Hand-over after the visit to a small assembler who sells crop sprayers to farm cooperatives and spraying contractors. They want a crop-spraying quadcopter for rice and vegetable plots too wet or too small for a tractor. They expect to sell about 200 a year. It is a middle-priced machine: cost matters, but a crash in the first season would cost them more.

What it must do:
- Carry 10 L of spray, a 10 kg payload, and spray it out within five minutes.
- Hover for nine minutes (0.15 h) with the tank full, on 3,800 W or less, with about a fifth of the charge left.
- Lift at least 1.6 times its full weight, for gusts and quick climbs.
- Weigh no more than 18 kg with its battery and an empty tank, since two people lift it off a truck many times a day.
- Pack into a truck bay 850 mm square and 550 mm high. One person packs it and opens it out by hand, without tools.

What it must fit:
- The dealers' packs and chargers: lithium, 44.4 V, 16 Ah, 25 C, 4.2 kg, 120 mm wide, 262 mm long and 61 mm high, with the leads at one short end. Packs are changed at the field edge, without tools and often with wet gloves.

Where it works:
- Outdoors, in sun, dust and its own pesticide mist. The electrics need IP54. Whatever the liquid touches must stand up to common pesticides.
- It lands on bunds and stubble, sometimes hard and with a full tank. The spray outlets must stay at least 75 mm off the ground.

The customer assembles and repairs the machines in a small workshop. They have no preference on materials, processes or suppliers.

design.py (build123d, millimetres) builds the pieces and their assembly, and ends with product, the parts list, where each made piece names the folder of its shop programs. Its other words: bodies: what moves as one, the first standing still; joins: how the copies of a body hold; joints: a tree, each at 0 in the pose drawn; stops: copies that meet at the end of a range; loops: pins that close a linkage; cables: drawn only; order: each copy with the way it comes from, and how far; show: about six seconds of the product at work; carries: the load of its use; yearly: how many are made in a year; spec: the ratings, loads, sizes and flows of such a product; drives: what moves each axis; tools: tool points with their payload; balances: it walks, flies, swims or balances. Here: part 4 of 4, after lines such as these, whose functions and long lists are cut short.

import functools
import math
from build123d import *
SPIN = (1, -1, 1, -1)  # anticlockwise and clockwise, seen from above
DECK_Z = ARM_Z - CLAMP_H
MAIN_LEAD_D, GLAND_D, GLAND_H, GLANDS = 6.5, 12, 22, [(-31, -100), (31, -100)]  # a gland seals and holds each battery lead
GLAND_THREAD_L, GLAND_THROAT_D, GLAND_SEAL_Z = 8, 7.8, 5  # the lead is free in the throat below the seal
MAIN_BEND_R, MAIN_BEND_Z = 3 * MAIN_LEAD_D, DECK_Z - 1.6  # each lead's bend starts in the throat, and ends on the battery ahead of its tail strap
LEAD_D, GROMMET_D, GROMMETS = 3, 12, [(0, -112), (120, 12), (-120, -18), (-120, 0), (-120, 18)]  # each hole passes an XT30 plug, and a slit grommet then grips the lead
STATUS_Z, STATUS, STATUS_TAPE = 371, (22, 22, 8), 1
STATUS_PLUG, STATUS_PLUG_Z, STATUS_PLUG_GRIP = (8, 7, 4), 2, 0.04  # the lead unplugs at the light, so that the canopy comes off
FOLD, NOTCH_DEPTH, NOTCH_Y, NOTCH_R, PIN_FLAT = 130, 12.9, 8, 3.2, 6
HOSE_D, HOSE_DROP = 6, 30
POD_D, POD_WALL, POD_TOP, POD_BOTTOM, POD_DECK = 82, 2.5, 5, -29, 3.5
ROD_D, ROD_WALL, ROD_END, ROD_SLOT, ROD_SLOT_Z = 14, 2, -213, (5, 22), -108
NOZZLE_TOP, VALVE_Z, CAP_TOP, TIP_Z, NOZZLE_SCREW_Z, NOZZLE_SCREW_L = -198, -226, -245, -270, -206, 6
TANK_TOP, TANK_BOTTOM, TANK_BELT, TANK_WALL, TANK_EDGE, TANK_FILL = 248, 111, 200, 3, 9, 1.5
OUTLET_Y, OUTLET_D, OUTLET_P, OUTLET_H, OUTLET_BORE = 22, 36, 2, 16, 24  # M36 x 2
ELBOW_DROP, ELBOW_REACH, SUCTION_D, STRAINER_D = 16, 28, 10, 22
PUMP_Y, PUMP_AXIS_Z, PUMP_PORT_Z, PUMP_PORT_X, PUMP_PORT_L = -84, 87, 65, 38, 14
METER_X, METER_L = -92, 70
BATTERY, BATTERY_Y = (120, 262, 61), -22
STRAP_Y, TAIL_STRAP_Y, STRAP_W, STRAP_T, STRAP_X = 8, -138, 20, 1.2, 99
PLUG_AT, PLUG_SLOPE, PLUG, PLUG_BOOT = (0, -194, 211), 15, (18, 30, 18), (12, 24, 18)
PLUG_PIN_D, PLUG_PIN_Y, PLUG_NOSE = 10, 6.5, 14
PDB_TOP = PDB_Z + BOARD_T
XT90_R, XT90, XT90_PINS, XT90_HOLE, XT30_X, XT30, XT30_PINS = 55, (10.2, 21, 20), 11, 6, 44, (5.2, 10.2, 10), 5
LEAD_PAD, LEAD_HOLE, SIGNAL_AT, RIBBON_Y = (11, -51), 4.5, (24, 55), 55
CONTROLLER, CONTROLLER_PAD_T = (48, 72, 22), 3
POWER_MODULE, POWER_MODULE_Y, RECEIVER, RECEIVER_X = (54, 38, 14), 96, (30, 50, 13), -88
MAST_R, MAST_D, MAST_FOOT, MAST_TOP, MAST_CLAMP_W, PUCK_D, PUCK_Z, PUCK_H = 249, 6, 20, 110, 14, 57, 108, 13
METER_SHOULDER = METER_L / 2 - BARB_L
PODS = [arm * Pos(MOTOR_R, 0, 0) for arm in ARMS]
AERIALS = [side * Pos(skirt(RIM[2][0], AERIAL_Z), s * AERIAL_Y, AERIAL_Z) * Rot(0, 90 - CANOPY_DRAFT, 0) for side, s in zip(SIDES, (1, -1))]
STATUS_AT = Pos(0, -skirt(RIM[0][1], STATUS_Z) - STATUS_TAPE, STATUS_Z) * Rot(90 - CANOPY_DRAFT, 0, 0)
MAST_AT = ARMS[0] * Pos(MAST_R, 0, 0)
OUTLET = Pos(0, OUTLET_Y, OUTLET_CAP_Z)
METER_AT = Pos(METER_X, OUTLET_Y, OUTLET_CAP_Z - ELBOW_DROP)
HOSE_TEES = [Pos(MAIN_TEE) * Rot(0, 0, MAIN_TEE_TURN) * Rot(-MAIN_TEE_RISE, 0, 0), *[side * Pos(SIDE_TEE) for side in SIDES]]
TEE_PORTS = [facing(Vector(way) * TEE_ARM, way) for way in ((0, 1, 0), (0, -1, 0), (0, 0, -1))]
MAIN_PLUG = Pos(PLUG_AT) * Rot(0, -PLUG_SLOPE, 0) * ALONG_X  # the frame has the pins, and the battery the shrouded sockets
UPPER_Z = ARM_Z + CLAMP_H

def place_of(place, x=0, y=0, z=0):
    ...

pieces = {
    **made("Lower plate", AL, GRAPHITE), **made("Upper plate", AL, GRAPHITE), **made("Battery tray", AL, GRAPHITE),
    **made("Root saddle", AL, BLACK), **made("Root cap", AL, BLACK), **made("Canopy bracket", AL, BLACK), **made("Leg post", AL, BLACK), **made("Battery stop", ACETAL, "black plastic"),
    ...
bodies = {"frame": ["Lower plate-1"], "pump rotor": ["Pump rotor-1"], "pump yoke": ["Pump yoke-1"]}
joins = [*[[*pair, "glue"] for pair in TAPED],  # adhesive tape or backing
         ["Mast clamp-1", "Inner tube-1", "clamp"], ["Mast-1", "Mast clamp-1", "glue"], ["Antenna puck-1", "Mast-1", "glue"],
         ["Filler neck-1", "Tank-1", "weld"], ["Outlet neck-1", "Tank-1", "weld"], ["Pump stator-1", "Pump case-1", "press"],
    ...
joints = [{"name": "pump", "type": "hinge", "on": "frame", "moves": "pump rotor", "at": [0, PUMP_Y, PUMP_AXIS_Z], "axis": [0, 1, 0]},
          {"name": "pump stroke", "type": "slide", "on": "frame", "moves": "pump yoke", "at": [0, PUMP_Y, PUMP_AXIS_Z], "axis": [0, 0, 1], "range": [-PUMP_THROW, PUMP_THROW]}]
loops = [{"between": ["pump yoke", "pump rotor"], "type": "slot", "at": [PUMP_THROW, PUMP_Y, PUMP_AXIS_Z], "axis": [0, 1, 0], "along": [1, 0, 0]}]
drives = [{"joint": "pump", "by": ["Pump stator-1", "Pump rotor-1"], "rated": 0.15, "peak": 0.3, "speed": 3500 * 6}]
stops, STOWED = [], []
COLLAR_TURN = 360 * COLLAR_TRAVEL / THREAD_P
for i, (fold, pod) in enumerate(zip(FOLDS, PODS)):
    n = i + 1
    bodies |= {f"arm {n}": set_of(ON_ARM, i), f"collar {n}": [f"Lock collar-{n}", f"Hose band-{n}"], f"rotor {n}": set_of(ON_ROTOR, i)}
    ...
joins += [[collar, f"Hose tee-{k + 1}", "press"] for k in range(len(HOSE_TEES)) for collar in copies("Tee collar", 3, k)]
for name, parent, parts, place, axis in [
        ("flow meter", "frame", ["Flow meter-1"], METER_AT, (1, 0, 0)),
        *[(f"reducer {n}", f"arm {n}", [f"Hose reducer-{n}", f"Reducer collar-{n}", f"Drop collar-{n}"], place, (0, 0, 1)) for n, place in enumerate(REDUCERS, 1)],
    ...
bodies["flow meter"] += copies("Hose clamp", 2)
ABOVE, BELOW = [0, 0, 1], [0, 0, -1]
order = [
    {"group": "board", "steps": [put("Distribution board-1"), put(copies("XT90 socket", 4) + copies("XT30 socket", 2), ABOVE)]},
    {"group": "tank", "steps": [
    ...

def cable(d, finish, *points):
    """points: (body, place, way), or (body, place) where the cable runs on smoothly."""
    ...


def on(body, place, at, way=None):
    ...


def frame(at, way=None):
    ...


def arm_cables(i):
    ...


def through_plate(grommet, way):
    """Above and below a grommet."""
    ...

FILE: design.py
def through_gland(gland, angle):
    """Down through a gland's seal, round a quarter circle onto the battery, and up over its tail strap."""
    place, play = Pos(*gland) * Rot(0, 0, angle), (GLAND_THROAT_D - MAIN_LEAD_D) / 2
    bend = [on("frame", place * Pos(MAIN_BEND_R - play, 0, MAIN_BEND_Z) * Rot(0, -turn, 0), (-MAIN_BEND_R, 0, 0), BELOW) for turn in (0, 30, 60, 90, 110)]
    return [on("frame", place, (0, 0, DECK_Z + GLAND_H - 4), BELOW), *bend]


def plug_end(pole, half):
    """Into the boot of the frame's half (1) or the battery's (-1), at plus (1) or minus (-1)."""
    return on("plug", MAIN_PLUG, (0, -pole * PLUG_PIN_Y, half * (PLUG[2] + PLUG_BOOT[2] - 8)), (0, 0, -half))


def tee_port(k, port, way):
    """Straight through a port's release collar."""
    return [on("frame", HOSE_TEES[k] * TEE_PORTS[port], (0, 0, z), (0, 0, way)) for z in (-4, 4)[::way]]


BATTERY_FACE = BATTERY_Y - BATTERY[1] / 2
CONTROLLER_Z, CONTROLLER_END = PDB_TOP + CONTROLLER_PAD_T + 15.5, CONTROLLER[1] / 2 - 4
XT30_TOP = PDB_TOP + 1.5 * XT30[2]
PLUS_LEAD = [frame((12, -182, 300), (0.7, -0.4, -0.6)), frame((44, -197, 270)), frame((57, -201, 238)), plug_end(1, 1)]

# Rails
#   44.4 V (50.4 full, 39.6 empty), 77 A in hover, 282 A for ten seconds with all motors at their peak: battery (400 A, protection above that),
#     QS10 plug (400 A peak; pulled, it stops everything), 8 AWG silicone leads, distribution board
#   44.4 V, 19 A in hover, 70 A peak, to each arm: XT90 (90 A), 12 AWG silicone pair, speed controller (80 A), three bullets (80 A) and 12 AWG phase leads, motor
#   44.4 V, 1.2 A: 5 A fuse, XT30, pump (36 to 53 V); 44.4 V, 0.3 A: 2 A fuse, XT30, power module
#   5 V, 3 A from the power module: flight controller, which feeds receiver, antenna puck, status light and flow meter
#   5 V, 60 mA from each speed controller: light board
# Signals
#   flight controller, ribbon, distribution board, one two-core lead to each speed controller; one lead each for pump command, flow pulses, puck and status light; coax to each aerial
cables = [
    *[one for i in range(4) for one in arm_cables(i)],
    *[cable(MAIN_LEAD_D, colour, frame((s * LEAD_PAD[0], LEAD_PAD[1], PDB_TOP), ABOVE), frame((s * 23, -80, UPPER_Z - 4), (s * 0.4, -1, 0)),
            *through_gland(GLANDS[k], angle), *outside)
      for k, s, colour, angle, outside in ((0, -1, "red plastic", -75, [frame((-14, -150, 322)), *PLUS_LEAD]),
                                           (1, 1, "black rubber", -85, [frame((36, -150, 322)), frame((54, -178, 295)), frame((68, -188, 250)), plug_end(-1, 1)]))],
    cable(MAIN_LEAD_D + 1, "black fabric", *PLUS_LEAD),  # braided sleeve
    cable(MAIN_LEAD_D, "red plastic", frame((8, BATTERY_FACE, 296), (-0.3, -1, -0.1)), frame((-26, -192, 272)), frame((-55, -201, 228)), plug_end(1, -1)),
    cable(MAIN_LEAD_D, "black rubber", frame((-6, BATTERY_FACE, 290), (-0.4, -1, -0.3)), frame((-32, -181, 266)), frame((-55, -187, 226)), plug_end(-1, -1)),
    # The balance lead is only for charging, and is tucked under the tail strap
    cable(3, "grey plastic", frame((22, BATTERY_FACE, 306), (0.5, -1, 0)), frame((50, -174, 290)), frame((66, -164, 272)), frame((BATTERY[0] / 2 + 1.5, TAIL_STRAP_Y - STRAP_W / 2, 268), (0, 1, 0))),
    cable(3, "red plastic", frame((XT30_X, 0, XT30_TOP), ABOVE), frame((XT30_X - 10, 20, 381)), frame((12, 62, 372)),
          frame((12, POWER_MODULE_Y - POWER_MODULE[1] / 2 + 4, DECK_Z + 7), (0, 1, -0.6))),
    cable(3, "orange plastic", frame((-8, POWER_MODULE_Y - POWER_MODULE[1] / 2 + 4, DECK_Z + 7), (0, -1, 0.6)), frame((-10, 60, 365)), frame((-10, CONTROLLER_END, CONTROLLER_Z), (0, -1, 0))),
    cable(2, "grey plastic", frame((0, CONTROLLER_END, CONTROLLER_Z), (0, 1, 0)), frame((0, RIBBON_Y, PDB_TOP + 8), BELOW)),
    *[cable(1.4, colour, frame((RECEIVER_X + x, -RECEIVER[1] / 2 + 4, DECK_Z + 6), (0, -1, 0.3)), frame((-72, -32, 366 + x)), frame((-34, -22, 380 + x)), frame((-14, -50, 376 + x)),
            frame((-8 + x, -CONTROLLER_END, CONTROLLER_Z), (0, 1, 0))) for x, colour in ((-1.5, "red plastic"), (0, "black rubber"), (1.5, "white plastic"))],
    *[cable(1.5, "black rubber", frame((RECEIVER_X + s * 4, RECEIVER[1] / 2 - 4, DECK_Z + 6), (0, 1, 0.5)), frame((-68, 22, 372)), frame(over), on("frame", place, (0, 0, -7), ABOVE))
      for s, place, over in ((1, AERIALS[0], (-40, 4, 393)), (-1, AERIALS[1], (-74, -6, 392)))],
    cable(LEAD_D, "black rubber", frame((0, -CONTROLLER_END, CONTROLLER_Z), (0, -1, 0)), frame((0, -95, 362)), *through_plate(GROMMETS[0], -1), frame((-30, -118, 328)), frame((-72, -128, 328)),
          frame((-66, -137, 346)), on("frame", STATUS_AT, (-(STATUS[0] + STATUS_PLUG[0]) / 2, 0, 4), (1, 0.3, 0))),
    cable(LEAD_D, "black rubber", on("frame", MAST_AT, (6, -6, PUCK_Z), BELOW), on("frame", MAST_AT, (4, -7, 60), BELOW), on("frame", MAST_AT, (-10, -20, 12)),
          on("frame", MAST_AT, (-50, -17, -14), (-1, 0, -0.2)), frame((148, 70, 333)), frame((134, 26, 322)), *through_plate(GROMMETS[1], 1), frame((95, 2, 366)), frame((40, -22, 379)),
          frame((14, -50, 376)), frame((8, -CONTROLLER_END, CONTROLLER_Z), (0, 1, 0))),
    cable(LEAD_D, "black rubber", frame((-XT30_X, 0, XT30_TOP), ABOVE), frame((-75, -2, 374)), frame((-110, 0, 362)), *through_plate(GROMMETS[3], -1), frame((-128, -14, 280)),
          frame((-155, -30, 215)), frame((-150, -50, 167)), frame((-84, -50, 107)), frame((-21, PUMP_Y + 42, PUMP_AXIS_Z), (1, 0, 0))),
    cable(LEAD_D, "black rubber", frame((-15, -CONTROLLER_END, CONTROLLER_Z - 4), (0, -1, 0)), frame((-22, -48, 372)), frame((-29, -41, 389)), frame((-76, -14, 378)), frame((-112, -18, 362)),
          *through_plate(GROMMETS[2], -1), frame((-128, -19, 280)), frame((-155, -35, 215)), frame((-150, -55, 167)), frame((-84, -55, 107)), frame((-21, PUMP_Y + 37, PUMP_AXIS_Z), (1, 0, 0))),
    cable(LEAD_D, "black rubber", frame((-16, CONTROLLER_END, CONTROLLER_Z), (0, 1, 0)), frame((-20, 48, 376)), frame((-28, 40, 391)), frame((-50, 14, 380)), frame((-80, 12, 372)),
          frame((-114, 18, 360)), *through_plate(GROMMETS[4], -1), frame((-134, 18, 280)), frame((-155, 18, 215)), frame((-152, 18, 167)), frame((-112, OUTLET_Y, 119)),
          on("flow meter", METER_AT, (4, 0, 14), (0.3, 0, -1))),
    cable(SUCTION_D, "clear", on("frame", OUTLET, (-10, 0, -ELBOW_DROP), (-1, 0, 0)), on("flow meter", METER_AT, (METER_SHOULDER, 0, 0), (-1, 0, 0))),
    cable(SUCTION_D, "clear", *[on("flow meter", METER_AT, (-x, 0, 0), (-1, 0, 0)) for x in (METER_SHOULDER, METER_L / 2)], frame((-156, -28, 67), (0, -1, 0)), frame((-100, PUMP_Y, PUMP_PORT_Z), (1, 0, 0)),
          frame((PUMP_PORT_L - 2 - PUMP_PORT_X, PUMP_Y, PUMP_PORT_Z), (1, 0, 0))),
    cable(HOSE_D, "clear", frame((PUMP_PORT_X - 10, PUMP_Y, PUMP_PORT_Z), (1, 0, 0)), frame((PUMP_PORT_X + 6, PUMP_Y, PUMP_PORT_Z), (1, 0, 0)),
          frame((120, PUMP_Y - 4, PUMP_PORT_Z + 8)), *tee_port(0, 2, -1)),
    cable(HOSE_D, "clear", *tee_port(0, 1, 1), frame((163, -58, 155)), frame((166, -25, 215)), frame((156, 0, 270)), *tee_port(1, 2, -1)),
    cable(HOSE_D, "clear", *tee_port(0, 0, 1), frame((90, -132, 119)), frame((40, -150, 117)), frame((-55, -152, 123)), frame((-140, -122, 165)), frame((-194, -86, 218)), frame((-186, -48, 244)),
          frame((-158, -16, 264)), *tee_port(2, 2, -1)),
]

FOLDED = {f"fold {n}": FOLD for n in range(1, 5)}
UNLOCKED = {f"collar {n}": COLLAR_TURN for n in range(1, 5)}
PARKED = {name: value for pose in STOWED for name, value in pose.items()}
RUN = 1800

product = {
    "name": "Crop-spraying quadcopter",
    "yearly": 200,
    "pieces": pieces, "bodies": bodies, "joins": joins, "joints": joints, "loops": loops, "stops": stops, "drives": drives, "cables": cables, "order": order,
    "balances": True,
    "tools": [{"on": "Tank-1", "at": [0, 0, 190], "payload_kg": 10}],
    "carries": [{"on": ["Tank-1"], "newtons": 100}],
    "show": [{"light": True, "seconds": 0.3},
             {"move": {"pump": RUN, **{f"rotor {i + 1}": way * RUN for i, way in enumerate(SPIN)}}, "seconds": 2.5, "steady": True},
             {"move": {name: value + (RUN * SPIN[int(name[-1]) - 1] if name.startswith("rotor") else 0) for name, value in PARKED.items()}, "seconds": 1},
             {"move": UNLOCKED, "seconds": 1}, {"move": FOLDED, "seconds": 1.5}, {"move": dict.fromkeys(FOLDED, 0), "seconds": 1.5},
             {"move": dict.fromkeys(UNLOCKED, 0), "seconds": 0.8}, {"move": {name: 0 for name in PARKED if name.startswith("blade")}, "seconds": 0.8}],
    "spec": {"grams": 13600, "volts": 44.4, "watts": 3800, "ip": 54, "run_hours": 0.15,
             "loads": [{"on": f"Motor mount-{n}", "newtons": 116, "way": ABOVE, "at": place_of(pod, z=POD_TOP)} for n, pod in enumerate(PODS, 1)],
             "flows": [{"of": "water", "bar": 0.02, "in": [0, OUTLET_Y, TANK_BOTTOM + 20], "out": place_of(OUTLET, 10 - ELBOW_REACH, 0, -ELBOW_DROP), "bore": 2},
                       {"of": "water", "bar": 4, "in": [2 - PUMP_PORT_X, PUMP_Y, PUMP_PORT_Z], "out": [PUMP_PORT_X - 2, PUMP_Y, PUMP_PORT_Z], "bore": 4},
                       {"of": "water", "bar": 2.8, "in": place_of(PODS[0], z=ROD_END + 10), "out": place_of(PODS[0], z=TIP_Z + 1.5), "bore": 0.8}]},
}
